# Large vertical gear hobbing machine

**Who needs it and why**
- Heavy gear shops that cut ring gears and large wheels for mills, kilns, cranes and excavators.
- A spoiled blank costs months, so a cut must survive interruptions.

**Work**
- Spur and helical gears, 600 to 2,800 mm outside diameter, face width up to 900 mm, module up to 25.
- Helix angles up to 40 degrees, either hand; 20 to 150 teeth.
- Work and fixture up to 25 t, lowered in by crane.

**Cutting**
- Cutting force up to 25 kN at the hob's rim.
- Top hob speed at least 60 rpm.
- At least 450 mm of hob shift, so that fresh teeth can be used without re-clamping the hob.
- A power cut must not lose the tooth position.

**Must fit**
- Our customers' hobs: up to 350 mm diameter and 440 mm long, 100 mm keyed bore.
- Arbors with an ISO 297 No. 60 taper.
- Fixtures for 28 mm T-slots and a 500 H7 centring bore.
- Supply: 400 V, three phases, at most 80 kW connected.

**Site**
- Everything belonging to the machine fits within 9.5 x 6.0 m and 5.3 m height, in every working position.
- Machine mass at most 75 t without work; no single lift above 32 t.
- Indoor workshop, cutting oil, two shifts; one cut can last more than a day.
- Up to 100 kg of chips an hour, removed while cutting.

**Safety**
- Nobody may be caught by moving parts; an emergency stop is in reach of every work place.

**Volume**
- 12 machines a year.

---

**What the largest gear asks**

At the rim of a 350 mm hob, 25 kN makes 25 x 0.175 = 4.4 kN m. At 60 rpm that is 27 kW. On a 2,800 mm gear the same force turns the table with 25 x 1.4 = 35 kN m.

Module 25 teeth are about 56 mm deep. The hob enters over √(56 x 294) = 128 mm, so a 900 mm face needs about 1,030 mm of vertical stroke. I give it 1,200. The hob-to-table centre distance runs from 370 to 1,760 mm. That leaves 185 mm between hob and a 2,800 mm blank for loading, and just admits a 3,150 mm blank.

**Moving the column, not the load**

Either table or column must travel radially. A travelling table would carry 25 t of work, and its precision drive would ride on a sliding joint. I fix the table and slide the column, whose moving mass I estimate at 21 t whatever the work weighs.

The column sits on two flat ways 1,270 mm apart between centres. A sideways 25 kN at the highest hob position tips it with 25 x 1.9 = 48 kN m. Its weight resists with about 210 x 0.635 = 133 kN m, so the keepers under the ways are a reserve.

Base, bed and end gearbox are separate castings. Base and bed in one would come to about 31.5 t, too close to the crane's limit.

**Keeping hob and table in step**

An electronic link between two motors would save many gears, but it loses step when power fails. I choose one unbroken gear train from hob to table. Change gears set the tooth count by the ratio 400/(7z), and a bevel differential adds the extra turn for helical teeth. A 32-tooth idler reverses the table for the other hand of hob.

The last stage is a single-start worm and a 200-tooth bronze wheel with a pitch diameter of 2,004 mm. A pitch error there grows only 1.4 times at the rim of the largest gear; a 1,200 mm wheel would give 2.3 times. The wheel is made in four quarters. They are screwed and dowelled to the table and then hobbed as one.

**Torque through a head that slides and swivels**

The 45 kW motor stands behind the column, where its mass stays off the head. Power reaches the hob through belt, spur gears, three mitre pairs and splined shafts. The total ratio is 2 x 52/35 x 7 = 20.8, which gives 71 rpm at the hob.

I put the 7:1 step last, at the spindle. The mitres then see 290.4 x 20.8/7 = 863 N m before losses. With 3:1 there they would see about 2,000 N m.

The spur gears of this drive are nitrided 31CrMoV9. Its mitres are case-hardened 20MnCr5.

**Carrying 25 t without losing the centre**

Plain sliding ways would wear and stick at a few turns a minute. The table floats on oil instead, on a bronze ring with twelve pockets of 45 x 300 mm. Work plus about 10 t of table and fixture weigh 343 kN. Over 0.162 m² of pocket that needs 21 bar, and the pump gives 40. Each pocket has its own 0.7 mm restrictor, so a tilted load cannot starve the others.

A double-row cylindrical roller bearing of 670 mm bore centres the table and lets it rise on its film. It is driven up a tapered seat until the play is gone.

**Feeds that hold their place**

Servo motors drive the column and the carriage through 36:1 worms and trapezoidal screws. They are rated for 78 kN radially and 120 kN vertically. A counterweight of about 2 t hangs on chains inside the column. It leaves roughly 3 t of the head, or 29 kN, on the screw. By that estimate the nut just stays loaded on one flank against an upward cut of 25 kN.

The head swivels 45 degrees each way on a toothed ring and is clamped by two shoes in a circular T-slot. The hob slide shifts 500 mm and is locked by two screws on its gib.

**Getting chips out of the middle**

A gutter round the table falls 1.5 degrees toward two spouts. Coolant and chips drop through a hopper in the bed onto a hinged-belt conveyor in a tunnel beneath. A kerb keeps the column's lubricating oil out of the hopper.

**Castings for twelve machines a year**

The large pieces are grey iron, for stiffness and damping. They are cast from foam patterns that burn away, because twelve a year does not repay permanent tooling. This asks for even walls, mostly 30 to 50 mm, and openings to clear the cores. The large castings are stress-relieved before milling. The ways of bed and column are hardened and ground, and their mating faces scraped.

Deck, tanks and cabinet are laser-cut steel, folded where the shape asks for it. The three ventilated hoods are cast aluminium. Shafts and gears are turned, then splined, hobbed or milled.

I buy motors, rolling bearings, seals, pumps, conveyor, belt, spiral covers, hob and switchgear.

**Order of assembly**

The base goes on its wedges and takes the ring way. The table comes down complete with wheel and inner bearing ring, and the worm follows on its bracket, with a shim for backlash. The bed is bolted on. The column, already holding its gears and carriage, is lowered onto it.

The long screw and shafts slide in from the far end before the gearbox closes it. Counterweight, cap and head follow, then the main motor, covers and tanks.

**Check against the brief**

- **Diameter:** 2,800 mm met. 600 mm is missed with the standard pedestal: its top is 620 mm across and stands in the hob's path. Small gears need a narrower fixture.
- **Face width, 900 mm:** met for spur gears fed downward, if the rim ends level with its seat: the hob's axis goes from 2,005 + 900 + 128 = 3,033 down to 2,005 mm, and can reach 3,130 and 1,930. Helical gears need more run-out, to be tested. The clamps supplied suit a hub about 155 mm thick; others need studs of another length.
- **Helix, 40 degrees:** the swivel reaches 45, but the target is missed low on the work. The gear casing then hangs about 1.1 m below the hob's axis on one side, and 1.3 m at the end of the shift, so the carriage must stay high or the fixture be taller. A taller fixture lifts a 900 mm face out of the hob's reach, so the column's ways and axial screw must grow too. The coolant hose leaves only 5.3 - 4.8 = 0.5 m for that, and the fixture alone must rise 1.2 + 1.3 - 2.0 = 0.5 m before any clearance. So the hose must be led lower, and the target stays missed until a layout, with the gear casing moved out for the shift, proves the height enough. With the same hob, the other hand of helix needs a second idler and stud, in the lead gears; neither is in the model yet.
- **Teeth, 20 to 150:** to be tested. The gears included are set for 40 teeth; other counts need further change gears. A prime such as 149 asks for a gear of 149 x 6 = 894 mm pitch diameter or a correction through the differential, so the set and its room must be worked out.
- **Module 25 and 25 kN:** drive torque met, 5.0 against 4.4 kN m, but the life of the mitres' teeth under it has yet to be calculated. Stiffness is to be tested. The front column gib is too weak: if the whole force acts sideways it takes 50 kN, and its two screw tips press the bronze above its yield. Before it is tested, hardened pads under the tips must spread the load, their size to be worked out.
- **Speed:** met, 71 rpm. Cuts of more than a day are to be tested for heat and wear.
- **25 t load:** met by pocket pressure; the oil film is to be tested. Base, table and work put an average of 5.3 t on each of ten wedges rated at 8 t; the share of the most heavily loaded one must be found before release.
- **Shift, 450 mm:** travel is 500, but missed on the largest gears. At 2,800 mm and module 25 the nose cap's flat stands 1,519 - 125 = 1,394 mm from the table's axis, inside the blank's radius, so the control must shorten the shift. For 450 mm there, nose cap and spindle housing must be slimmed round a smaller nose bearing, as only 125 - 112.5 = 12.5 mm of wall covers the present one. The gear casing must stand farther from the hob, because at a steep helix the bull gear itself would meet the blank.
- **Power cut:** met by the gearing; run-down is to be tested.
- **Hobs, arbors and fixtures:** met. The largest hob clears the slide by 10 mm. Arbors need an 80 mm end for the outboard bush.
- **Supply:** met, about 62 kW of motors and 70 kW rated connection.
- **Space:** 8.2 x 5.4 m without the fence, which has 1.3 x 0.6 m left and is still to be laid out. Before the column grows, height is 4.6 m at the cap and about 4.8 m at the coolant hose with the head raised and swivelled.
- **Mass:** 65 to 69 t by estimate. Fence, taller column and longer head come on top, so the 75 t must be confirmed by weighing. The heaviest lift is the base, about 18 t.
- **Chips:** the conveyor is rated at 150 kg/h; flow through the hopper is to be tested.
- **Safety:** missed. There are five emergency stops and a safety mat behind the column, but the cutting zone is open and needs a fence on site. The end gearbox, where change gears are swapped, has no stop and must get one. That fence must come with the machine and fit the 9.5 x 6.0 m, its gates locked until every motion has stopped. Both control panels would stand inside it, so a panel with an emergency stop must go outside, and only there may the machine be started, once nobody is left within. The model below still lacks the changes this list asks for, and must not be released without them.

design.py (build123d, millimetres) builds the pieces and their assembly, and ends with product, the parts list, where each made piece names the folder of its shop programs. Its other words: bodies: what moves as one, the first standing still; joins: how the copies of a body hold; joints: a tree, each at 0 in the pose drawn; stops: copies that meet at the end of a range; couples: gears, screws, belts and cables; followers: pushed along until they touch; springs: their two ends; cables: drawn only; order: each copy with the way it comes from, and how far; show: about six seconds of the product at work; stands: false if it is held, hung or bolted down; mounted: what a wall, door or bench holds; yearly: how many are made in a year; spec: the ratings, loads, sizes and flows of such a product; drives: what moves each axis; tools: tool points with their payload; fills: oil, gas, sand, potting or vacuum in a vessel, not drawn; tolerances: datums, sizes and fits that matter, by piece. Part 1 of 11:

FILE: design.py
"""Large vertical gear hobbing machine for gears to 3150 mm and module 30: fixed rotary table, sliding column.

The origin lies on the table's axis at the foundation; the bed runs along +x, and the ladder side is -y.
Hob drive: main motor, belt, speed pinion, column shaft, three mitre pairs, pinion, bull gear.
Index drive: column shaft, splined bed shaft, transfer gears, differential, change gears with their idler, index shaft, worm.
Axial feed: servo motor, splined feed shaft, feed gears, worm, screw. Radial feed: servo motor, worm, screw.
"""

import functools
import itertools
import math
from typing import NamedTuple

from build123d import *


class Worm(NamedTuple):
    """A single-start worm of normal module m and pitch diameter d, with its throated wheel of z teeth."""
    m: float
    d: float
    z: int
    face: float
    backlash: float
    angle = property(lambda w: math.degrees(math.asin(w.m / w.d)))
    lead = property(lambda w: math.pi * w.m / math.cos(math.radians(w.angle)))
    centres = property(lambda w: (w.d + w.z * w.lead / math.pi) / 2)
    root = property(lambda w: w.d - 2.5 * w.m)
    root_gap = property(lambda w: w.lead / 2 - (w.d - w.root) * math.tan(math.radians(PRESSURE_ANGLE)) + w.backlash)
    root_corner = property(lambda w: round(w.m / 3))


class Gear(NamedTuple):
    """A spur gear: module, teeth, face width."""
    m: float
    z: int
    face: float
    r = property(lambda g: g.m * g.z / 2)


class Flange(NamedTuple):
    d: float
    thick: float
    circle: float
    hole: float
    spigot: float


class Motor(NamedTuple):
    """Body diameter and length, shaft diameter and length, and the flange if it has no feet."""
    d: float
    length: float
    shaft: tuple
    flange: Flange = None


# ---------------------------------------------------------------- fits, motors and gearing
MAIN_MOTOR, FEED_MOTOR = Motor(445, 705, (60, 140)), Motor(220, 332, (28, 60), Flange(250, 13, 215, 14.5, 180))  # IEC 225M B3, IEC 112 B5
SWIVEL_MOTOR, SHIFT_MOTOR = Motor(190, 400, (60, 98), Flange(245, 15, 220, 13.5, 150)), Motor(132, 330, (24, 50), Flange(170, 8, 150, 9, 110))
PLAY, TIGHT, K5 = 0.06, 0.03, 0.015  # running fit, press fit, journal in a rolling bearing
SHRUNK = 0.045  # H6/s5 under the hob drive's mitres: friction alone holds 2000 N m, against 860 at the rated cut
SPIGOT_PLAY, SETTING_PLAY = 0.2, 0.8  # large cover, large ring that is centred with a dial gauge
EDGE_BREAK, EDGE_BEVEL = 0.3, 1.5  # where a hand meets them: on the cut edges of plates, and on the machined edges of castings
CAP_T, CAP_RIM, SPOT = 15, 56, 3  # a bearing's cap lies in a spot face and centres on the outer ring
GIB_GAP, GIB_WALL, DIMPLE, OIL_GROOVE = 1, 44, (16.5, 3), (10, 2)  # a gib stands off its wall on set screws, whose tips lie in dimples; width and depth of an oil groove
PRESSURE_ANGLE, BACKLASH, HOB_CORNER = 20, 0.04, 0.2  # in modules: the backlash off each tooth, and the radius at the tip of the cutter
SPLINE_D, SPLINE_ROOT, SPLINE_W, SPLINE_PLAY, SPLINE_GAP = 60, 52, 14, 0.12, 0.2  # sizes of DIN 5472, sliding and centred on the flanks
MITRE_M, MITRE_Z, MITRE_FACE = 8, 20, 35
MITRE_NOSE, MITRE_BACK, MITRE_SEAT, MITRE_HUB, SLEEVE_END = 62, 100, 110, 130, 200  # from the apex
SLEEVE_NUT, SLEEVE_THREAD, SEAL_LAND_D = (80, 2, 105, 15), (169, 185), 75  # the nut sets a sliding mitre's taper rollers: thread, pitch, outside, width
MITRE_OIL = 178  # from the apex: oil enters above an upright pair of bearings, and runs down through both onto the gear
MITRE_ROOM_R, MITRE_ROOM_W = 100, 194  # the cast room round a mitre pair on the vertical shaft
INDEX, FEED = Worm(10, 160, 200, 110, 0.08), Worm(6, 64, 36, 44, 0.2)
INDEX_SEGMENTS, SEGMENT_GAP = 4, 0.02  # the throated rim is milled in quarters, which are ground to butt on the table's spigot, dowelled and hobbed as one wheel
INDEX_TURNS, FEED_TURNS = 10, 6
WORM_NECK_D, WORM_NECK_L = 48, 174  # the radial worm's thread stands on a neck, in which the threading tool runs in and out
SPEED_PINION, MAIN_GEAR, TRANSFER_GEAR = (Gear(8, z, 80) for z in (35, 52, 70))  # a second speed pinion drives the transfer gear, which makes the index constant 400 / 7
HOB_PINION, BULL_GEAR = Gear(5, 17, 110), Gear(5, 119, 110)  # 7 to 1 at the spindle keeps the torque in the mitres and splined shafts low
FEED_PINION, FEED_GEAR = Gear(6, 24, 50), Gear(6, 48, 50)
SWIVEL_PINION, SWIVEL_RING = Gear(8, 17, 46), Gear(8, 130, 46)
CHANGE_A, CHANGE_B, CHANGE_C, CHANGE_D = (Gear(6, z, 60) for z in (80, 56, 56, 56))  # 400 / (7 z), set for 40 teeth
IDLER = Gear(6, 32, 60)  # between C and D for a right-hand hob, and left out for a left-hand one; a fifth gear reverses the helix in the same way
LEAD_A, LEAD_B, LEAD_C, LEAD_D = (Gear(6, z, 60) for z in (28, 56, 48, 70))  # from the feed to the differential, for helical teeth
SWUNG_OUT = 25  # these stand out of mesh while a spur gear is cut
MOTOR_PULLEY_D, INPUT_PULLEY_D, BELT_RIBS, BELT_PITCH, PULLEY_W = 250, 500, 5, 19, 101  # SPB
SCREW_LEAD, AXIAL_SCREW_D, RADIAL_SCREW_D, SHIFT_SCREW_D, SHIFT_LEAD = 16, 80, 100, 40, 7  # trapezoidal
WHEEL_FACE, COLLAR_L, WASHER_D, WASHER_T, GASKET_T = 50, 15, 85, 12, 1  # worm wheels, shaft collars, end washers, flat gaskets
BEARING_SIZES = {  # bore, outside, width, kind, grams
    "6016": (80, 125, 22, "ball", 850), "6210": (50, 90, 20, "ball", 460), "6212": (60, 110, 22, "ball", 780), "32016": (80, 125, 29, "taper roller", 1270),
    "30210": (50, 90, 21.75, "taper roller", 540), "30212": (60, 110, 23.75, "taper roller", 880), "30220": (100, 180, 37, "taper roller", 3650),
    "30205": (25, 52, 16.25, "taper roller", 150), "NN3030": (150, 225, 56, "cylindrical roller", 7500), "51310": (50, 95, 31, "thrust ball", 950),
    "NU208": (40, 80, 18, "cylindrical roller", 380), "NU2307": (35, 80, 31, "cylindrical roller", 720), "NNU49-670K": (670, 900, 230, "double-row cylindrical roller", 410000)}
WIDTH = {size: entry[2] for size, entry in BEARING_SIZES.items()}
RACEWAY_D = {"NU208": 49.5}  # pressed on its shaft beforehand, this inner ring passes through the sleeves and gears on its way

RADIAL_TRAVEL, AXIAL_TRAVEL, SHIFT_TRAVEL, SWIVEL_TRAVEL = (-350, 1040), (-350, 850), (-250, 250), (-45, 45)
DOOR_SWING = 180

# ---------------------------------------------------------------- table base, table, fixture
SOLE_Z, WALL, RIB = 72, 45, 35  # the castings stand on wedges in a pit
LUG_H, LUG_OUT = 70, 75
BASE_R, BASE_HALF, BASE_END, BASE_TOP = 1710, 1470, 1230, 1020
NOSE_X, NOSE_HALF, NOSE_ROOT_X, NOSE_ROOT_HALF = -2110, 545, -1400, 900
RECESS_X, RECESS_HALF = 645, 1300
DECK_T, DECK_OVER, DECK_SEAMS = 5, 25, (-1390, -600)
SEAM_STRIP, NOSE_SEAM_L, SIDE_SEAM_L = (40, 5), 2000, 380
WELL_R, WELL_Z = 1030, 520
RING_WAY_R, RING_WAY_Z = (1032, 1148), (1000, 1040)
LABYRINTH_R = (1155, 1173)
GALLERY_R, GALLERY_D, CHORD_Z, OIL_BAY_R, OIL_PAD_Y = sum(RING_WAY_R) / 2, 10, RING_WAY_Z[0] + 14, 1070, 1485  # the gallery is drilled inside the ring way from pocket to pocket
GALLERY_MOUTH, GALLERY_PLUG_SEAT = 425, (20, 60)  # from the middle of a drilling to its plug; diameter and depth of the plug's seat
INLET_CORD, INLET_SEAT = 2.65, (22, 2)  # the O-ring where the riser enters the ring way, and its recess to ISO 3601-2
GUTTER_R, GUTTER_Z, GUTTER_END, GUTTER_FALL = (1178, 1380), 915, BASE_END - 22, 1.5  # coolant round the table, under the deck; the floor falls toward the bed
SPOUT_Y, SPOUT_Z = (395, 535), (820, 878, 990)  # two spouts from the gutter into the chip hopper: their lip, their floor at the joint, their roof
DECK_POST_R, DECK_POST_D = 1280, 50  # cast in the gutter, they carry the deck's inner edge
DECK_BORE_R, DECK_SLOT_R, DECK_SLOT_W = 1240, 1362, 14  # the table's rim drips inside the bore, and the slots catch what lands on the deck
TABLE_D, TABLE_Z, TABLE_RIM_Z, TABLE_FACE_R, TABLE_TURN = 2400, 1200, (1060, 1190), 1100, -4
TABLE_BORE, TABLE_BORE_DEPTH, TABLE_HUB_D, HUB_COVER_D = 500, 1100, 760, 610
SLOTS, SLOT_THROAT, SLOT_ROOM, SLOT_LIP, SLOT_DEPTH = 12, 28, 47, 35, 56  # T-slot 28, DIN 650
TABLE_BEARING, HUB_TAPER = "NNU49-670K", 12  # centres the table and lets it rise on its oil film; driven up its 1:12 seat until it has no play
HUB_SEAT_D, HUB_BORE_D, HUB_SEAT_Z = *BEARING_SIZES[TABLE_BEARING][:2], WELL_Z - WIDTH[TABLE_BEARING]
HUB_THREAD, HUB_RING_D, HUB_NUT_H, HUB_SPACER_T, HUB_NUT_SCREW_L = (660, 4), 735, 40, 10, 35  # the nut below the bearing and the spacer above it
HUB_THREAD_Z, HUB_LAND_D, HUB_SEAL_Z = (HUB_SEAT_Z - HUB_NUT_H - 6, HUB_SEAT_Z - 4), 640, 115
OIL_RISER_D, THROTTLE_D, OIL_POCKET_DEPTH, RIM_W, RIM_DRAIN_D = 14, 0.7, 3, 55, 16
OIL_POCKET_COUNT, OIL_RETURN = 12, (20, 12)  # a groove beside each pocket leads the outer land's oil back to the well: width, depth
INDEX_Y, INDEX_Z, INDEX_FACE, INDEX_SPIGOT_R, INDEX_CIRCLE = -INDEX.centres, 620, 140, 800, 1690
WORM_EYE, WORM_EYE_H, WORM_SEAT_Y, WORM_POCKET, WORM_FLANGE, SHIM_T = (345, 410), 250, -1330, (980, 280), (1140, 480), 1
WORM_COVER_X, WORM_COVER_Z, COVER_T = (-600, 640), (300, 945), 10
PEDESTAL_H, PEDESTAL_TOP_D, PEDESTAL_TOP_T, PEDESTAL_FOOT_D, PEDESTAL_FOOT_T, PEDESTAL_RIBS = 805, 620, 70, 700, 35, 6
TIE_CIRCLE, TIE_D, CLAMP_CIRCLE, CLAMP_HEEL, CLAMP_Z, CLAMP_T, CLAMP_HOLE, HEEL_SEAT = 550, 36, 380, 70, 155, 40, 25, 10
CLAMP_NOSE, CLAMP_POST_D, POST_PIN = 110, 36, (20, 15)  # the straps reach out over the blank's seat; without a blank their noses rest on posts
TIE_HEAD, TIE_SUNK, TIE_SOCKET, PEDESTAL_SPIGOT = (46, 30), 32, (22, 16), SLOT_DEPTH + 19  # the spigot shuts the T-slots off from the table's bore

# ---------------------------------------------------------------- bed
BED_END, BED_HALF, WAY_Z = 4675, 850, 1230
WAY_NOSE_X, LIP_Y, LIP_Z, TROUGH_HALF, TROUGH_Z, BED_END_WALL = 1090, 480, 1160, 535, 700, 100
BED_FRONT_X, MAIN_SHAFT_Z = BASE_END + BED_END_WALL, 950
RADIAL_Y, RADIAL_Z = -280, 1080
GUARD_D, GUARD_WALL, GUARD_PITCH, SHAFT_HOLE, SHAFT_BRACKET_T = 100, 2.5, (BED_END + 10 - BASE_END) / 3, 102, 60
GUARD_ENDS = (12.2, 22.2)  # from the mouths of the bearings before and behind a guard tube
BLIND_RELIEF, TROUGH_DRAIN_D = (78, 26), 30  # the relief behind a blind bearing seat clears the inner ring
RUNNEL_Y, RUNNEL_W, RUNNEL_Z = 435, 110, TROUGH_Z - 15  # cast in the trough's floor, it leads the column's oil to the drain below the kerb's level
FRONT_RELIEF, FRONT_SHOULDER = (70, 24), (48, 3)  # diameter and length: behind the roller bearings in the front walls of bed and gearbox, and on their shafts
SHAFT_BRACKETS_X = [BASE_END + k * GUARD_PITCH for k in (1, 2)]
SWITCH_PAD_Y, SWITCH_Z, CAM_X, CAM_FLAT, CAM_T = BED_HALF + 5, 1173, 2800, 140, 12
TROUGH_LID_X, TROUGH_LID_HALF, TROUGH_LID_Z = (3580, 4620), 375, 1205
CROSS_WALL_X, MAT_X, MAT_T = (3730, 3780), (3780, 4575), 11
PIT_END, KERB_H, THROAT_W, THROAT_Z = 2250, 15, 340, 435  # before the column the trough is a hopper for chips and coolant; behind the kerb it holds only oil
CONVEYOR_X, CONVEYOR_W, CONVEYOR_H, TUNNEL_GAP = (BED_FRONT_X + PIT_END) / 2, 400, 380, 20  # the chip conveyor lies under the hopper, in a tunnel from the far side
CONVEYOR_Y, CONVEYOR_HEAD_Z, CONVEYOR_RISE = (-560, 900, 1340, 1790), (700, 1080), 60  # its tail, the foot of its rise above and below, and its head
SUMP_W, SUMP_Y = 340, (1020, 1650)  # the screened pump sump at its side
OIL_PAN_X, OIL_PAN_Y, OIL_PAN_Z, OIL_PAN_T = (2060, 2680), (-250, 470), 728, 2  # under the apron; its outlet stays behind the kerb
SPIRAL_COVER_D, COVER_SPIGOT_L, COVER_SPIGOTS = (104, 155), 8, {"Shaft cover": 124, "Screw cover": 139}  # round the radial screw and the bed's shafts where they cross the pit
JUNCTION_DEPTH = 130
SLACK_OUT, SLACK_DROP = 570, 190  # the loops of the column's lines, before and below their entries in the junction box
WAY_COVER_L, WAY_COVER_Y, WAY_COVER_Z = 1440, (470, 850), (1345, 1430)

# ---------------------------------------------------------------- end gearbox
GEARBOX_END, GEARBOX_Y, GEARBOX_TOP, GEARBOX_WALL, LID_T = 5845, (-1355, 850), 1205, 50, 30
BULKHEAD_X = (5380, 5440)  # between the oil room and the change gears
TRANSFER_X, DIFFERENTIAL_X, CARRIER_WHEEL_X, RADIAL_WHEEL_X, FEED_PINION_X = 4820, 5030, 5265, 5230, 5353
CHANGE_X, CHANGE_HUB, QUADRANT_T = (5528, 5592), 32, 40
STUD_END_PLAY = 0.5  # of a sleeve and its gears under the stud's end washer
QUADRANT_ARC, QUADRANT_ROOM, PIVOT_D, PIVOT_IN, STUD_FLATS = 260, 19, 100, 10, 65
QUADRANT_SLOTS = {"Index quadrant": (150, 610), "Lead quadrant": (240, 540)}
QUADRANT_CLAMP, QUADRANT_STEP, QUADRANT_SWING = -100, 15, 8  # the middle of the clamping slot, the pitch of the tapped holes behind it, and the swing each way on a pair of them
WRAPPED_BUSH, STUD_BUSH = (50, 55, 30), (35, 39, 50)  # bore, outside, length
CARRIER_R, CARRIER_FLAT, DOWEL_FLAT, CARRIER_WINDOW, PLANET_SEAT_D, CROSS_HOLE, RING_T, CARRIER_WHEEL_BORE = 180, 110, 75, 264, 70, 16.5, 8, 140
FEED_MOTOR_X, RADIAL_MOTOR_Z, MOTOR_SEAT_T, SUNK_CORNER = 5405, 1250, 12, 1.5
LAY_Y, RADIAL_LUG_Z, WORM_LUG_T, PORT_SPOT_D, JET_D = 60, RADIAL_Z - 95, 55, 50, 1.5
BORING_HOLE, BORE_COVER_D = 150, 220  # lets the boring bar in to the differential worm's seats
COUPLINGS_X, COUPLING_L, COUPLING_D, COUPLING_SCREW_Z = (486, 4500), 120, 88, -30
SPRAY_HEADER_X, SPRAY_JETS = 4900, {-300: (TRANSFER_X, DIFFERENTIAL_X, RADIAL_WHEEL_X, CARRIER_WHEEL_X + 10), 175: (FEED_PINION_X, *CHANGE_X), -760: CHANGE_X}  # y of each gallery in the lid, x of its jets
HOOD_X, HOOD_Y, HOOD_TOP = (4915, 5845), (-390, 190), 1730

# ---------------------------------------------------------------- column and cap
FACE_X, WAY_T, WAY_HALF, GROOVE_X, GROOVE_HALF = 1255, 70, 470, 1400, 410
CHEEK_X, FOOT_X, TOE_X, COLUMN_BACK, COLUMN_TOP, COLUMN_TOP_BACK, KNEE_Z = 1495, 1420, 1175, 3250, 4100, 2620, 1955
FLARE, COLUMN_WALL, FLOOR_T = 7, 50, 50  # the sides lean in by 7 degrees
CHANNEL_HALF, CHANNEL_BACK, TOE_TOP, WORM_CASE_TOP = 260, 1620, 1300, 1420
VERTICAL_X, AXIAL_X, AXIAL_Y, AXIAL_WHEEL_Z = 1480, 1345, 170, 1335
COLUMN_SHAFT_Z = MAIN_SHAFT_Z + 2 * MAIN_GEAR.r
INPUT_SHAFT_Z = COLUMN_SHAFT_Z + MAIN_GEAR.r + SPEED_PINION.r
FEED_Y, FEED_SHAFT_Z = AXIAL_Y + FEED.centres, AXIAL_WHEEL_Z - 2 * FEED_GEAR.r
FEED_GEAR_X, MAIN_GEAR_X = 2175, 2275
FRONT_WEB_X, GEAR_WEB_X, PULLEY_WEB_X = (1660, 1720), (2330, 2390), (2890, 2950)
WEB_TOP, SOLE_WAY_Y, UPRIGHT_WAY_Y = INPUT_SHAFT_Z + 130, 635, (CHANNEL_HALF + WAY_HALF) / 2
APRON_X, APRON_T = (2070, 2330), 60
GUSSET_W, GUSSET_OUT, GUSSET_H, GUSSET_TOE, GUSSET_SCREW = 70, 90, 190, 70, 55  # they brace the cheek against the radial nut's thrust
GUSSETS_Y = [RADIAL_Y + side * 155 for side in (-1, 1)]
TONGUES_X, TONGUE_L, TONGUE_Y, GIB_T = (1860, 2980), 360, 390, 20
FOOT_ROOM, FOOT_SUMP, FOOT_SUMP_Z = ((TOE_X + 30, FRONT_WEB_X[0]), (-130, FEED_Y + 62)), ((TOE_X + 4, FRONT_WEB_X[0] + 26), (-160, TONGUE_Y)), WAY_Z + 15
LIFTING_HOLES, LIFTING_D = [(1880, 2958), (2474, 2958), (1880, 2133), (2934, 2133)], 105
PLUGS, SMALL_PLUGS = [(1562, 3260), (2760, 3260), (2126, 2277)], [(2126, 2660), (2930, 2660)]
PORT_X, PORT_Z, PORT_COVER_D = 2490, 2436, 540
LADDER_X, LADDER_OFF, LADDER_Z, RUNG_Z, RUNG_PITCH, RUNGS, STAY_RUNGS = (1645, 1965), 160, 1335, 35, 250, 12, (2, 6, 10)
CAP_FRONT, CAP_HALF, CAP_WAIST_X, CAP_TOP, CAP_REAR_TOP, CAP_BACK, CAP_WALL = 1172, 645, 2160, 4615, 4570, 2480, 30
CAP_LID_X, CAP_LID_HALF = (1215, 2400), 380
THRUST_BOSS_TOP, AXLE_SCREW_Y, AXLE_FLAT_W, SHEAVE_W = COLUMN_TOP + 102, 100, 50, 60
CHAIN_X, CHAIN_Y, CHAIN_D, CHAIN_PIN_Z, SHEAVE_R, SHEAVE_Z, AXLE_FLAT = 1290, 228, 36, 47, 110, 4350, 22
WEIGHT_X, WEIGHT_SIZE, WEIGHT_Z, GUIDE_Y, GUIDE_D, GUIDE_HOLE, GUIDE_LAND, GUIDE_SEAT = 1880, (360, 720, 1100), 2400, 130, 40, 40.5, 100, 40
SCREW_SEAL_Z, CAP_HOSE_HOLE = WORM_CASE_TOP + 15, (2150, 300)
SIDE_BOX_X, SIDE_BOX_Y, SIDE_BOX_Z, SIDE_BOX_WALL = (2255, 3250), -1100, (1236, 1700, 2003), 15
CABLE_HOLE_D = 160  # from the side box into the column
REAR_END, REAR_HALF, REAR_Z = 3860, 645, (1490, 2118, 2680)
MAIN_MOTOR_X, MOTOR_FOOT_Z, MAIN_MOTOR_H, PULLEY_X = 3130, 2070, 225, 3055
SHELF_Z, MOTOR_PLATE_X, MOTOR_PLATE_HALF, MOTOR_PLATE_T, JACK_L = (1950, 1990), (3245, 3690), 330, 30, 180  # the plate is jacked up to tension the belt
HOOD_WALL, SEAM_DEPTH, LOUVRE_PITCH = 8, 0.8, 40
BLOWER_D, BLOWER_L, BLOWER_HOLES = 300, 150, 290  # cools the main motor at any speed

# ---------------------------------------------------------------- carriage and hob head
CARRIAGE_X, CARRIAGE_HALF, CARRIAGE_Z, CARRIAGE_CROWN = 1160, 580, (1770, 3180), 3250
NUT_Z, NUT_SKIRT, THREAD_Z, THREAD_TURNS = 3016, 80, 2568, 94
LUG_X, LUG_Z, MITRE_CASE_X, MITRE_CASE_HALF, MITRE_CASE_Z = 1440, (3040, 3208), 1605, 120, (2170, 2480)  # behind the carriage
GALLERY_X, GALLERY_Z, DUCT_Z, OIL_DUCT_Z, STOP_DUCT_Z, WIPER_REBATE = 1225, 3100, 2850, 2585, 1950, 20
HOB_X, HOB_Z, PINION_X = 720, 2280, 720 + BULL_GEAR.r + HOB_PINION.r
SWIVEL_X, SWIVEL_D, SWIVEL_SPIGOT_D, SHOE_R, SHOE_ARC, SHOE_DRAW = 1110, 970, 300, 445, 36, 3
SWIVEL_SWITCH_ANGLES = [a + math.copysign(4, a) for a in SWIVEL_TRAVEL]  # a switch trips about 3 degrees before its recess is centred on it
SWIVEL_PINION_ANGLE, SWIVEL_PINION_OUT, SWIVEL_OIL_R, SWIVEL_SWITCH_R, SCALE_R, SCALE_T = 105, 75, 380, 230, (466, 483), 2
GUIDE_X, GUIDE_LIP_T, GUIDE_HALF_L, GUIDE_HALF_H, GUIDE_NECK, GUIDE_RELIEF, SHIFT_GIB_T = 1000, 50, 520, 345, 310, 125, 10
SLIDE_X, SLIDE_Y, SLIDE_HALF_H, SLIDE_KEEPER_L, SLIDE_STOP_Y = 905, (-950, 815), 400, 1500, GUIDE_HALF_L + SHIFT_TRAVEL[1]
SHIFT_X, SHIFT_Z, SHIFT_COUPLING_Y = 1062, HOB_Z + 272, (717, 807)
CASING_Y, CASING_X, CASING_Z, CASING_R, CASING_WALL, CASING_FLANGE = (-1290, -950), (520, 1155), (1908, 2845), 345, 30, 40
GEAR_COVER_D, GEAR_COVER_T, GEAR_OPENING_D, BULL_Y = 660, 20, 608, -1120
DRUM_Z, DRUM_D, DRUM_X = 2600, 300, 385
EYE_X, HEAD_SUMP, HEAD_SUMP_HOLE = 640, (326, 300), 200
O_RING, O_RING_GROOVE, O_RING_Z = 5.3, (7, 4.2), -7  # on the gear cover's spigot: section, width and depth of its groove to ISO 3601-2
NOSE_Y, NOSE_BEARING_Y, TAIL_Y, TAIL_COVER_L, NOSE_GALLERY_R = -290, (-402, -346), -1470, 158, 125
TAPER_D, TAPER_L, NOSE_D, NOSE_CIRCLE, DRIVE_KEY_W, DRIVE_KEY_R = 107.95, 162, 221.44, 177.8, 25.4, (62, 106)  # spindle nose ISO 297, 7:24 taper No. 60
HOB_D, HOB_L, HOB_BORE, HOB_M, HOB_GASHES = 350, 440, 100, 22, 10
SPACER_L, SUPPORT_Y = 42, (345, 495)
SUPPORT_KEY_Z = HOB_Z - 160  # the outboard support slides off the arbor along a keyway
AXIAL_NUT_D, SHIFT_NUT_D, SUPPORT_BUSH_D, SPINDLE_HOLE, SEALING_CAP = 120, 60, 110, 200, (120, 12)
MITRE_ROOM_X, SHAFT_CHANNEL, BEARING_RING_D, NOSE_CAP_D = PINION_X + 88, 140, 166, 300
NOSE_FLAT, NOSE_FLAT_Y = 125, (-560, -830)  # toward the work, cap and housing are flat so far from the spindle's axis; where the flat ends and where it has run out
PINION_SLEEVE_D, PINION_SLEEVE_Y, PINION_LUG_H, SLEEVE_GROOVE = 100, (-1217, -1182), 170, (9, 3)  # the pinion's outer bearing goes into its lug after the bull gear
MITRE_LID_X, MITRE_LID, MITRE_OPENING, SLIDE_RELIEF_X, BUNG_T, BUNG_TIGHT = 968, (270, 240), (230, 200), 954, 12, 1.5  # the front mitres' grease box

# ---------------------------------------------------------------- what stands beside the bed
STEPS_X, STEPS_Y, STEPS_TOP, STEP_RUN, STEP_COUNT = (-1000, -170), (-2050, -1530), 900, 270, 4
CABINET_X, CABINET_Y, CABINET_H = (1130, 3230), (2750, 3350), 2340
TANK_SIZE, TANK_X, TANKS_Y, TANK_T = (1200, 800, 650), 4850, (1550, 2650), 5
TANK_FLANGE, CABINET_T, PANEL_T, PILLAR_L, PILLAR_SPIGOT = 45, 3, 4, 40, 12
FLOOR_LUG, FLOOR_HOLE = 100, 60
BAFFLE_X, GAUGE_CENTRES = 180, 254  # the baffle stands between a tank's return and its suction
DOOR_T, DOOR_DEPTH, HINGE_D, FRAME_T = 2, 20, 20, 5
GEARBOX_DOOR, CABINET_DOOR = (1010, 990), (960, 1860)
DOOR_GAP, DOOR_LAP, LATCH_IN, LATCH_HOLE, LATCH_GRIP = 15, 30, 55, 22.5, DOOR_DEPTH + FRAME_T
DOOR_SEAL_IN, SENSOR_IN, BOND_IN = (5, 15), (85, 26), 90  # from a door's edges: its seal, its interlock and its earth screw


# ---------------------------------------------------------------- features
ADD, CUT, KEEP = Mode.ADD, Mode.SUBTRACT, Mode.INTERSECT
WAYS = {"+x": (1, 0, 0), "-x": (-1, 0, 0), "+y": (0, 1, 0), "-y": (0, -1, 0), "+z": (0, 0, 1), "-z": (0, 0, -1)}
HERE = Location()
CORNERS = ((-1, -1), (1, -1), (1, 1), (-1, 1))
AXES = {"x": Axis.X, "y": Axis.Y, "z": Axis.Z}


def at(x, y, z, way="+z", turn=0):
    """A place whose z points that way. Its x is the machine's x (y, if it points along x), turned by turn."""
    return Plane((x, y, z), x_dir=(0, 1, 0) if "x" in way else (1, 0, 0), z_dir=WAYS[way]).location * Rot(0, 0, turn)


def up(z, turn=0):
    return Location((0, 0, z), (0, 0, turn))


def down(z, turn=0):
    return Location((0, 0, z), (180, 0, turn))


def line(place):
    """The place slid back along its axis to the machine's zero plane, so that its z reads as x, y or z of the machine."""
    return place * up(-place.position.dot(Plane(place).z_dir))


def circle_of(d, n, z=0, start=45):
    return [Rot(0, 0, start + 360 * k / n) * Pos(d / 2, 0, z) for k in range(n)]


def polar(r, degrees):
    return r * math.cos(math.radians(degrees)), r * math.sin(math.radians(degrees))


def about(middle, size):
    return middle - size / 2, middle + size / 2


def both(a, b):
    """A span and its mirror image."""
    return [(a, b), (-b, -a)]


def bays(a, b, n, rib):
    """n equal spans from a to b with ribs between them."""
    step = (b - a + rib) / n
    return [(a + k * step, a + (k + 1) * step - rib) for k in range(n)]


def each(value):
    return value if isinstance(value, list) else [value]


def datum(place):
    """Features are dimensioned in the machine's frame; the piece's own origin is this place."""
    return Locations(place.inverse())


def across(axis, level):
    """The sketch plane across an axis: (y, z) across x, (x, z) across y, (x, y) across z."""
    return {"x": Plane.YZ.offset(level), "y": Plane.XZ.offset(-level), "z": Plane.XY.offset(level)}[axis]


def block(x, y, z, mode=ADD, r=0, along=None):
    """Blocks over every span of x, y and z; r rounds the edges along one axis, or all."""
    solids = []
    for spans in itertools.product(each(x), each(y), each(z)):
        solid = Solid.make_box(*(abs(b - a) for a, b in spans), Plane(tuple(min(s) for s in spans)))
        solids.append(solid.fillet(r, solid.edges().filter_by(AXES[along]) if along else solid.edges()) if r else solid)
    add(solids, mode=mode)


def boss(places, d, span, mode=ADD):
    """Cylinders along each place's z."""
    add([Solid.make_cylinder(d / 2, abs(b - a), Plane(p * up(min(a, b)))) for p in each(places) for a, b in each(span)], mode=mode)


def bore(places, d, span):
    boss(places, d, span, CUT)


def outline(points):
    """A sketch through corners (u, v) or (u, v, radius); a negative radius is a chamfer of that size."""
    with BuildSketch(mode=Mode.PRIVATE) as sketch:
        Polygon(*[p[:2] for p in points], align=None)
        for u, v, r in (p for p in points if len(p) == 3 and p[2]):
            (fillet if r > 0 else chamfer)(sketch.vertices().sort_by_distance((u, v, 0))[0], abs(r))
    return sketch.sketch.face()


def prism(axis, shape, span, mode=ADD, places=HERE):
    """An outline or sketch extruded along an axis."""
    face = shape if isinstance(shape, Face) else outline(shape)
    add([p * Solid.extrude(across(axis, a) * face, Vector(WAYS["+" + axis]) * (b - a)) for a, b in each(span) for p in each(places)], mode=mode)


def turned(points, mode=ADD, places=HERE):
    """A half section (r, z) revolved about each place's z."""
    solid = Solid.revolve(Plane.XZ * outline(points), 360, Axis.Z)
    add([p * solid for p in each(places)], mode=mode)


def stepped(place, start, *steps, inside=0, lead_in=1.5):
    """A shaft or sleeve along the place's z from start, in steps (diameter, up to z), chamfered at both ends."""
    points, z = [], start
    for d, end in steps:
        points, z = points + [(d / 2, z), (d / 2, end)], end
    first, last = points[0][0], points[-1][0]
    turned([(inside / 2, start), (first - lead_in, start), (first, start + lead_in), *points[1:-1], (last, z - lead_in), (last - lead_in, z), (inside / 2, z)], places=place)


def bevel_section(u, v):
    return [(u + EDGE_BEVEL, v), (u, v + EDGE_BEVEL), (u - EDGE_BEVEL, v), (u, v - EDGE_BEVEL)]


def with_broken_edges(folded_sheet, axis):
    """A sheet that is folded along an axis, with the edges of its outline broken."""
    with BuildPart() as sheet:
        add(folded_sheet)
        levels, lengthwise = sheet.edges().group_by(axis), sheet.edges().filter_by(axis).group_by(SortBy.LENGTH)[-1]
        of_bends = sheet.faces().filter_by(GeomType.CYLINDER).edges()
        chamfer(levels[0] + levels[-1] + [edge for edge in lengthwise if edge not in of_bends], EDGE_BREAK)
    return sheet.part


def with_broken_rim(folded_tray):
    with BuildPart() as tray:
        add(folded_tray)
        chamfer(tray.edges().group_by(Axis.Z)[-1], EDGE_BREAK)
    return tray.part


def bevel_sole(casting):
    """Bevels a casting's outline where it stands."""
    chamfer([edge for face in casting.faces().group_by(Axis.Z)[0] for edge in face.outer_wire().edges()], EDGE_BEVEL)


def bevelled(edges):
    """Bevels square edges, each given by its axis, its place in the section across that, and its span."""
    for axis, corner, span in edges:
        prism(axis, bevel_section(*corner), span, CUT)


def break_edges(plate):
    """Breaks the edges that a flat plate has so far, on both its faces."""
    chamfer([edge for face in plate.faces().sort_by(SortBy.AREA)[-2:] for edge in face.edges()], EDGE_BREAK)


def hexagon(flats, span, mode=ADD, places=HERE):
    prism("z", [polar(flats / math.sqrt(3), 60 * k) for k in range(6)], span, mode, places)


def folded(path, t):
    """The section of a sheet that lies to the left of a path, bent to an inner radius of 1.5 t at each corner."""
    points = [Vector(*p) for p in path]
    lefts = [Vector(a.Y - b.Y, b.X - a.X).normalized() for a, b in zip(points, points[1:])]
    near, far = [], []
    for p, a, b in zip(points, lefts[:1] + lefts, lefts + lefts[-1:]):
        q, turn = p + (a + b) * (t / (1 + a.dot(b))), a.cross(b).Z
        radii = (0, 0) if abs(turn) < 1e-6 else (2.5 * t, 1.5 * t) if turn > 0 else (1.5 * t, 2.5 * t)
        near.append((p.X, p.Y, radii[0]))
        far.append((q.X, q.Y, radii[1]))
    return near + far[::-1]


def pan(length, width, depth, t):
    """A sheet on z = 0 about the origin with its four edges folded up."""
    for axis, a, b in (("y", length / 2, width / 2), ("x", width / 2, length / 2)):
        prism(axis, folded([(-a, depth), (-a, 0), (a, 0), (a, depth)], t), (2.5 * t - b, b - 2.5 * t))


def pipe(points, d, wall, radius):
    """A tube bent through points."""
    with BuildLine(mode=Mode.PRIVATE) as path:
        FilletPolyline(*points, radius=radius)
    with BuildSketch(Plane(points[0], z_dir=Vector(points[1]) - Vector(points[0])), mode=Mode.PRIVATE) as section:
        Circle(d / 2)
        Circle(d / 2 - wall, mode=CUT)
    add(Solid.sweep(section.sketch.face(), path.wire()))


KEYS = {24: (8, 7, 4, 3.3), 28: (8, 7, 4, 3.3), 50: (14, 9, 5.5, 3.8), 60: (18, 11, 7, 4.4), 80: (22, 14, 9, 5.4), 100: (25, 14, 9, 5.4), 130: (32, 18, 11, 7.4)}  # DIN 6885: width, height, depth in shaft, in hub


def keyed_bore(d, span, place=HERE):
    width, _, _, depth = KEYS[d]
    with BuildSketch(mode=Mode.PRIVATE) as hole:
        Circle(d / 2)
        Rectangle(d / 2 + depth, width, align=(Align.MIN, Align.CENTER))
    prism("z", hole.sketch.face(), span, CUT, place)


def key_shape(d, length):
    """A parallel key as it lies in its shaft, on the +x side about z = 0."""
    width, height, depth, _ = KEYS[d]
    with BuildSketch(Plane.YZ.offset(d / 2 - depth), mode=Mode.PRIVATE) as slot:
        SlotOverall(length, width, rotation=90)
    return Solid.extrude(slot.sketch.face(), (height, 0, 0))


@functools.cache
def spline_section():
    """The bore for six straight splines."""
    with BuildSketch(mode=Mode.PRIVATE) as section:
        with PolarLocations(0, 3, angular_range=180):
            Rectangle(2 * SPLINE_D, SPLINE_W)
        Circle(SPLINE_D / 2 + SPLINE_GAP, mode=KEEP)
        Circle(SPLINE_ROOT / 2)
    return section.sketch.face()


def spline_gaps(pressed=False):
    """What is milled from a shaft; the play comes off the shaft, and a hub that is pressed on has none."""
    with BuildSketch(mode=Mode.PRIVATE) as gaps:
        Circle(SPLINE_D / 2 + 2)
        Circle(SPLINE_ROOT / 2 + (TIGHT if pressed else -SPLINE_GAP), mode=CUT)
        with PolarLocations(0, 3, angular_range=180):
            Rectangle(2 * SPLINE_D, SPLINE_W + (K5 if pressed else -SPLINE_PLAY), mode=CUT)
    return gaps.faces()


def splines(place, spans, pressed=False):
    """Mills the six splines into a shaft."""
    for a, b in spans:
        add([place * Solid.extrude(up(a) * gap, (0, 0, b - a)) for gap in spline_gaps(pressed)], mode=CUT)


def splined_bore(span, place=HERE):
    prism("z", spline_section(), span, CUT, place)


def tooth_flank(m, z):
    """The curves of a flank from root to tip, as (radius, half angle in degrees): the fillet that the hob leaves, and the involute."""
    pitch, pressure = m * z / 2, math.radians(PRESSURE_ANGLE)
    base, tip = pitch * math.cos(pressure), pitch + m
    involute = lambda a: math.tan(a) - a
    half = lambda r: math.degrees((math.pi / 2 - BACKLASH) / z + involute(pressure) - involute(math.acos(base / r)))
    corner, sunk, blend = HOB_CORNER * m, (1.25 - HOB_CORNER) * m, []
    for tilt in ((math.pi / 2 - pressure) * (k / 4) ** 0.7 for k in range(5)):
        rolled = sunk * math.tan(tilt)
        u, v = rolled + corner * math.sin(tilt), pitch - sunk - corner * math.cos(tilt)
        blend.append((math.hypot(u, v), half(pitch) + math.degrees((sunk * math.tan(pressure) + corner / math.cos(pressure) + rolled) / pitch - math.atan(u / v))))
    start = blend[-1][0]
    flank = [(r, half(r)) for r in (start + (tip - start) * (k / 4) ** 1.5 for k in range(5))]
    return [blend[:-1] + flank[:1], flank]


def toothed_wire(z, flank, point):
    """The outline of z teeth; point(radius, angle) places a point of it."""
    edges, (root, foot), (tip, land) = [], flank[0][0], flank[-1][-1]
    for middle in (360 * k / z for k in range(z)):
        for side, curve in itertools.product((-1, 1), flank):
            points = [point(r, middle + side * a) for r, a in curve]
            edges.append(Edge.make_three_point_arc(points[0], points[2 + (curve is flank[1])], points[4]) if z >= 45 else Edge.make_spline(points))
        edges.append(Edge.make_three_point_arc(*(point(tip, middle + a) for a in (-land, 0, land))))
        edges.append(Edge.make_three_point_arc(*(point(root, middle + a) for a in (foot, 180 / z, 360 / z - foot))))
    return Wire(edges)


def teeth(m, z, span):
    """A toothed disc with a tooth on +x."""
    rim = toothed_wire(z, tooth_flank(m, z), lambda r, a: (*polar(r, a), span[0]))
    add(Solid.extrude(Face(rim), (0, 0, span[1] - span[0])))


@functools.cache
def mitre_head():
    """The toothed head of a straight mitre gear: apex at the origin, back toward +z, a tooth on +x."""
    m, z, s = MITRE_M, MITRE_Z, math.sqrt(0.5)
    cone, flank = m * z * s, tooth_flank(m, z / s)
    toe = 1 - MITRE_FACE / cone
    spot = lambda high, f=1: ((cone + high) * s * f, (cone - high) * s * f)

    def gap(f):
        point = lambda r, a: (spot(polar(r, a)[0] - cone, f)[0], polar(r, a)[1] * f, spot(polar(r, a)[0] - cone, f)[1])
        left, right = ([[point(r, side * (180 * s / z - a)) for r, a in curve] for curve in flank] for side in (-1, 1))
        over = point(cone + 2 * m, 0)
        return Wire([*map(Edge.make_spline, left + right), Edge.make_line(left[-1][-1], over), Edge.make_line(over, right[-1][-1]), Edge.make_line(left[0][0], right[0][0])])

    with BuildPart(mode=Mode.PRIVATE) as head:
        turned([(0, MITRE_NOSE), (sum(spot(0, toe)) - MITRE_NOSE, MITRE_NOSE), spot(m, toe), spot(m), spot(-2 * m), (spot(-2 * m)[0], MITRE_BACK), (0, MITRE_BACK)])
        cutter = Solid.make_loft([gap(toe - 0.05), gap(1.05)], ruled=True)
        add([up(0, 360 * (k + 0.5) / z) * cutter for k in range(z)], mode=CUT)
    return head.part


@functools.cache
def helical_bar(major, root, lead, gap, flank, turns, corner=0):
    """A right-hand thread of whole turns from z = 0; gap is the groove's width at the root, and a groove lies on +x at z = 0."""
    out = major / 2 + 1
    mouth = gap / 2 + (out - root / 2) * math.tan(math.radians(flank))
    section = Plane.XZ * outline([(root / 2, -gap / 2, corner), (out, -mouth), (out, mouth), (root / 2, gap / 2, corner)])
    groove = Solid.sweep(section, Wire([Edge.make_helix(lead, lead, major / 2)]), is_frenet=True)
    turn = Solid.make_cylinder(major / 2, lead).rotate(Axis.Z, 90).cut(*(up(k * lead) * groove for k in (-1, 0, 1))).solid()
    ends = turn.faces().filter_by(GeomType.PLANE).sort_by(Axis.Z)
    skin = [up(k * lead) * f for k in range(turns) for f in turn.faces() if f.geom_type != GeomType.PLANE]
    return Solid(Shell([ends[0], *skin, up((turns - 1) * lead) * ends[-1]]))


def worm_thread(worm, turns, place=HERE):
    """A single-start worm of an even number of turns, with a groove on +x at its middle."""
    add(place * up(-turns * worm.lead / 2) * helical_bar(worm.d + 2 * worm.m, worm.root, worm.lead, worm.root_gap, PRESSURE_ANGLE, turns, worm.root_corner))


@functools.cache
def worm_gap(worm):
    """The gap on +x that a worm's thread sweeps out of its wheel: in each plane across the wheel's axis the thread is a rack that rolls on the pitch circle."""
    r, rise, slope = worm.d / 2, worm.lead / math.tau, math.tan(math.radians(PRESSURE_ANGLE))
    pitch = worm.centres - r

    def contact(u, z, side):
        """Where the wheel is touched by the point of a flank that lies u from the worm's axis."""
        reach = math.hypot(u, z)
        along = rise * math.atan2(z, u) + side * (worm.lead / 4 - (reach - r) * slope)
        y = (u - r) / (rise * z / reach ** 2 + side * slope * u / reach)
        return Vector(worm.centres - u, y, z).rotate(Axis.Z, math.degrees((along - y) / pitch))

    def section(z):
        (tip, root), mouth = (math.sqrt((r + deep * worm.m) ** 2 - z ** 2) for deep in (1.15, 1.4)), r - 1.55 * worm.m
        left, right = ([contact(tip + (mouth - tip) * k / 6, z, side) for k in range(7)] for side in (-1, 1))
        floor = Vector(worm.centres - root, 0, z).rotate(Axis.Z, math.degrees(rise * math.atan2(z, root) / pitch))
        flanks = [Edge.make_spline(points, parameters=list(range(7))) for points in (left[::-1], right)]
        return Wire([flanks[0], Edge.make_three_point_arc(left[0], floor, right[0]), flanks[1], Edge.make_line(right[-1], left[-1])])

    return Solid.make_loft([section((worm.face / 2 + 1) * k / 4) for k in range(-4, 5)])


def wheel_rim(worm, inside):
    """The half section of a worm wheel's blank: the corners inside its rim from the top down, and a throat that wraps the worm."""
    outside, half = worm.centres - worm.d / 2 + 1.5 * worm.m, worm.face / 2
    with BuildSketch(mode=Mode.PRIVATE) as section:
        add(outline([*inside, (outside, -half), (outside, half)]))
        with Locations((worm.centres, 0)):
            Circle(worm.d / 2 - worm.m, mode=CUT)
    return Plane.XZ * section.sketch.face()


def sighting(place, other):
    """The angle about a place's z at which the other's axis is seen, and the way that its rim runs there."""
    seen = (place.inverse() * other * up(1)).position
    angle = math.degrees(math.atan2(seen.Y, seen.X))
    return angle, Plane(place * up(0, angle)).y_dir


def meshed(place, z, mate, mate_z):
    """The place of a spur or mitre gear, turned so that its teeth fall into its mate's gaps."""
    (own, own_way), (other, other_way) = sighting(place, mate), sighting(mate, place)
    return place * up(0, (own + (180 - math.copysign(1, own_way.dot(other_way)) * other * mate_z) / z) % (360 / z))


def worm_meshed(place, wheel, z):
    """The place of a worm, turned so that its thread lies between its wheel's teeth."""
    own, (other, way) = sighting(place, wheel * up(-1))[0], sighting(wheel, place * up(-1))
    return place * up(0, own + math.copysign(1, way.dot(Plane(place).z_dir)) * other * z)


# ---------------------------------------------------------------- places
def column_half(z):
    return WAY_HALF + (COLUMN_TOP - z) * math.tan(math.radians(FLARE))


def column_back(z):
    return COLUMN_BACK - (COLUMN_BACK - COLUMN_TOP_BACK) * max(z - KNEE_Z, 0) / (COLUMN_TOP - KNEE_Z)


def on_side(x, z, side=-1):
    """A place on the column's leaning side: z points out of it, y up along it."""
    return Pos(x, side * column_half(z), z) * Rot(0, 0, 90 + 90 * side) * Rot(90 - FLARE, 0, 0)


def cap_top(x):
    return CAP_TOP + (CAP_REAR_TOP - CAP_TOP) * (x - CAP_FRONT) / (CAP_BACK - CAP_FRONT)


BED_AT, GEARBOX_AT, COLUMN_AT = Pos(BASE_END, 0, SOLE_Z), Pos(BED_END, 0, SOLE_Z), Pos(FACE_X, 0, WAY_Z)
CAP_AT, REAR_AT, SIDE_BOX_AT = Pos(FACE_X, 0, COLUMN_TOP), Pos(COLUMN_BACK, 0, REAR_Z[1]), Pos(SIDE_BOX_X[0], SIDE_BOX_Y, SIDE_BOX_Z[1])
LID_AT, HOOD_AT = Pos(BED_END, 0, GEARBOX_TOP), Pos(HOOD_X[0], HOOD_Y[0], GEARBOX_TOP + LID_T)
HEAD_AT, CASING_AT = Pos(CARRIAGE_X, 0, HOB_Z), Pos(HOB_X, CASING_Y[1], HOB_Z)
DECK_AT = [Pos(0, 0, BASE_TOP), at(0, 0, BASE_TOP + DECK_T, "-z")]
TABLE_AT = at(0, 0, TABLE_Z, turn=TABLE_TURN)
TIES = [TABLE_AT * p for p in circle_of(TIE_CIRCLE, 3, 0, 30)]
CLAMPS = [TABLE_AT * p * up(0, 180) for p in circle_of(CLAMP_CIRCLE, 6, PEDESTAL_H, 0)]
CLAMP_POSTS = [p * Pos(CLAMP_POST_D / 2 + 2 - CLAMP_NOSE, 0) for p in CLAMPS]
THROTTLES = circle_of(2 * GALLERY_R, OIL_POCKET_COUNT, RING_WAY_Z[1] - OIL_POCKET_DEPTH, 0)
CHORD_R, CHORD_HALF = polar(GALLERY_R, 180 / OIL_POCKET_COUNT)
GALLERY_PLUGS = [p * at(0, -GALLERY_MOUTH, (-1) ** k, "-y") for k, p in enumerate(circle_of(2 * CHORD_R, OIL_POCKET_COUNT, CHORD_Z, 180 / OIL_POCKET_COUNT - 90)[1:])]
INLET_AT, GUTTER_AT = Pos(0, GALLERY_R, RING_WAY_Z[0]), up(GUTTER_Z) * Rot(0, GUTTER_FALL, 0)
POST_PITCH = math.degrees(math.acos(-DECK_SEAMS[1] / DECK_POST_R)) / 6  # a post stands under each of the deck's side seams
DECK_POSTS = [Pos(*polar(DECK_POST_R, 180 + k * POST_PITCH)) for k in range(-14, 15)]
HUB_NUT_AT = up(HUB_SEAT_Z - HUB_NUT_H)
HUB_NUT_SCREW_AT = HUB_NUT_AT * at(HUB_RING_D / 2, 0, HUB_NUT_H / 2, "+x")
WORM_BRACKET_AT, WORM_COVER_AT, INSPECTION_AT = Pos(0, WORM_SEAT_Y, INDEX_Z), Pos(0, -BASE_HALF, INDEX_Z), at(960, -RECESS_HALF, 700, "-y")
TROUGH_LID_AT = Pos(TROUGH_LID_X[0], 0, TROUGH_LID_Z)
WAY_COVERS = [Pos(COLUMN_BACK, side * sum(WAY_COVER_Y) / 2, WAY_COVER_Z[1]) for side in (-1, 1)]
COLUMN_KEEPERS = [at(x, side * TONGUE_Y, LIP_Z - PLAY, "-z", 90 + 90 * side) for side in (-1, 1) for x in TONGUES_X]
END_STOP_X = TONGUES_X[1] + TONGUE_L / 2 + RADIAL_TRAVEL[1]
CHEEKS = [Pos(x, 0, WAY_Z) for x in APRON_X]
PORT_AT, LADDER_AT, PANEL_AT = on_side(PORT_X, PORT_Z), on_side(sum(LADDER_X) / 2, LADDER_Z - 20), on_side(1850, 1520, 1)
RATING_PLATE_AT, HOSE_UNION_AT = on_side(2085, 1525), on_side(1692, 3634)

LADDER_STAYS = [LADDER_AT * Pos(x - sum(LADDER_X) / 2, RUNG_Z + k * RUNG_PITCH) for k in STAY_RUNGS for x in LADDER_X]
CAP_LID_AT = Pos(sum(CAP_LID_X) / 2, 0, cap_top(sum(CAP_LID_X) / 2)) * Rot(0, math.degrees(math.atan(cap_top(0) - cap_top(1))), 0)
CAP_EYES = [CAP_LID_AT * Pos(0, side * 450, 0) for side in (-1, 1)]
AXLES = [at(x, 0, SHEAVE_Z, "+y") for x in (CHAIN_X + SHEAVE_R, WEIGHT_X - SHEAVE_R)]
SHEAVES = [p * up(side * CHAIN_Y) for p in AXLES for side in (-1, 1)]
CHAIN_ANCHORS = [at(x, side * CHAIN_Y, z) for x, z in ((CHAIN_X, LUG_Z[1]), (WEIGHT_X, WEIGHT_Z + WEIGHT_SIZE[2])) for side in (-1, 1)]
GUIDE_RODS = [Pos(WEIGHT_X, y) for y in (-GUIDE_Y, GUIDE_Y)]
CARRIAGE_KEEPERS = [at(FACE_X + WAY_T + PLAY, side * CARRIAGE_HALF, sum(CARRIAGE_Z) / 2, "+x", 90 * side) for side in (-1, 1)]
SLIDE_KEEPERS = [at(GUIDE_X + GUIDE_LIP_T + PLAY, 0, HOB_Z + side * SLIDE_HALF_H, "+x", 90 + 90 * side) for side in (-1, 1)]
SWIVEL_LINE = at(0, 0, HOB_Z, "+x")
SHOES = [SWIVEL_LINE * up(CARRIAGE_X, a) for a in (90, -90)]
GEAR_COVER_AT, SHIFT_CAP_AT, DRUM_AT = at(HOB_X, CASING_Y[0], HOB_Z, "-y"), at(SHIFT_X, CASING_Y[0], SHIFT_Z, "-y"), at(DRUM_X, BULL_Y, DRUM_Z, "-x")
SLEEVE_SCREW_AT = at(PINION_X + PINION_SLEEVE_D / 2 + 28, sum(PINION_SLEEVE_Y) / 2, HOB_Z, "+x")  # its tip stands in the bearing sleeve's groove
SLEEVE_SCREW_SUNK = CASING_X[1] - SLEEVE_SCREW_AT.position.X
HEAD_EYE_AT, SUMP_AT = at(EYE_X, BULL_Y, CASING_Z[1] + 28), at(780, BULL_Y, CASING_Z[0] - 30, "-z")
SUPPORT_AT, DEFLECTOR_AT, VALVE_AT = Pos(HOB_X, SUPPORT_Y[0], HOB_Z), Pos(SLIDE_X, 0, HOB_Z - 245), Pos(SLIDE_X, 0, HOB_Z + 350)
GEARBOX_FRAME_AT = at(GEARBOX_END, sum(GEARBOX_Y) / 2, (SOLE_Z + GEARBOX_TOP) / 2, "+x")
CABINET_FRAME_AT = at(sum(CABINET_X) / 2, CABINET_Y[0], 1370, "-y")
TANKS = [Pos(TANK_X, y, 0) for y in TANKS_Y]
TANK_LIDS = [p * up(TANK_SIZE[2]) for p in TANKS]
SCAVENGE_PUMP_AT, PRESSURE_PUMP_AT = OIL_PUMPS = [TANK_LIDS[0] * Pos(x, 0, COVER_T) for x in (80, 400)]
CONVEYOR_AT = Pos(CONVEYOR_X, 0)
RETURN_PUMP_AT = CONVEYOR_AT * at(-(CONVEYOR_W + SUMP_W) / 2, SUMP_Y[1] - 250, CONVEYOR_H, turn=180)
CONVEYOR_MOTOR_AT = at(-CONVEYOR_W / 2 - 75, CONVEYOR_Y[3] - 130, CONVEYOR_HEAD_Z[1] - 120, "-z", 90)
FILTER_AT, COOLANT_PUMP_AT, OIL_VALVES_AT = TANK_LIDS[0] * at(-180, 0, COVER_T, turn=90), TANK_LIDS[1] * Pos(-350, 0, COVER_T) * up(0, -90), TANK_LIDS[0] * Pos(-420, 0, COVER_T)
JUNCTION_AT, LUBRICATOR_AT, FLAP_AT = at(3150, -BED_HALF, 330, "-y"), Pos(2460, -965, SIDE_BOX_Z[0] + SIDE_BOX_WALL), at(635, 0, HOB_Z - 385, "-x")
DRIP_TRAY_AT, TOOL_TRAY_AT = Pos(1220, -BED_HALF - 60, 1045), Pos(4970, -965, GEARBOX_TOP + LID_T)
TAIL_COVER_AT, NOSE_CAP_AT, SUPPORT_BUSH_AT = GEAR_COVER_AT * up(GEAR_COVER_T), at(HOB_X, NOSE_BEARING_Y[1], HOB_Z, "+y"), at(HOB_X, SUPPORT_Y[0], HOB_Z, "+y")

# In and behind column and head. A wiper's lip lies on its x, and its y points away from the way.
COLUMN_WIPERS = [at(x, side * SOLE_WAY_Y, WAY_Z, way, turn) for x, way, turn in ((FOOT_X, "-x", 180), (COLUMN_BACK, "+x", 0)) for side in (-1, 1)]
CARRIAGE_WIPERS = [at(FACE_X, side * UPRIGHT_WAY_Y, z, way, 90) for z, way in ((CARRIAGE_Z[0] + WIPER_REBATE, "-z"), (CARRIAGE_Z[1] - WIPER_REBATE, "+z")) for side in (-1, 1)]
MOTOR_PLATE_AT, JACKS = Pos(sum(MOTOR_PLATE_X) / 2, 0, MOTOR_FOOT_Z - MOTOR_PLATE_T), [Pos(x, y) for x in (3340, 3650) for y in (-290, 290)]
CABLE_HOLE_AT, MITRE_SUMP_AT, SEALING_CAP_AT = on_side(2770, 1480), at(VERTICAL_X, 0, MITRE_CASE_Z[0], "-z"), at(MITRE_CASE_X, 0, HOB_Z, "-x")
TERMINAL_BOXES = [on_side(2990, 1580) * up(SIDE_BOX_WALL), at(1220, CARRIAGE_HALF, DUCT_Z, "+y", -90), at(988, 600, HOB_Z + SLIDE_HALF_H, turn=90)]  # side box, carriage, slide
DISTRIBUTORS = [on_side(2740, 1650) * up(SIDE_BOX_WALL), at(sum(GEAR_WEB_X) / 2, -200, WEB_TOP, turn=90), at(GALLERY_X, CARRIAGE_HALF, 2350, "+y", -90)]  # column's ways, its gears, carriage
SCALE_AT, POINTER_AT, HEAD_PUMP_AT = at(SWIVEL_X, 0, HOB_Z, "-x", -90), at(CARRIAGE_X, 0, HOB_Z + 570, "-x", -90), DRUM_AT * down(0)
MITRE_LID_AT, BUNG_AT = at(MITRE_LID_X, MITRE_OPENING[0] / 2 - MITRE_SEAT, HOB_Z, "-x"), at(PINION_X, SWIVEL_D / 2 - 26, HOB_Z, "+y")
SLIDE_CLAMPS = [at(GUIDE_X + GUIDE_LIP_T / 2, y, HOB_Z - SLIDE_HALF_H, "-z") for y in (-40, 40)]  # their screws press the gib to lock the slide for the cut
BLOWER_AT, OIL_PAN_AT = at(REAR_END, 0, MOTOR_FOOT_Z + MAIN_MOTOR_H, "+x"), Pos(sum(OIL_PAN_X) / 2, sum(OIL_PAN_Y) / 2, OIL_PAN_Z - OIL_PAN_T)

# On the steps' side: a second panel on the bed, and stop buttons for the floor and for the deck.
BED_PANEL_AT = at(1710, -BED_HALF, 930, "-y")
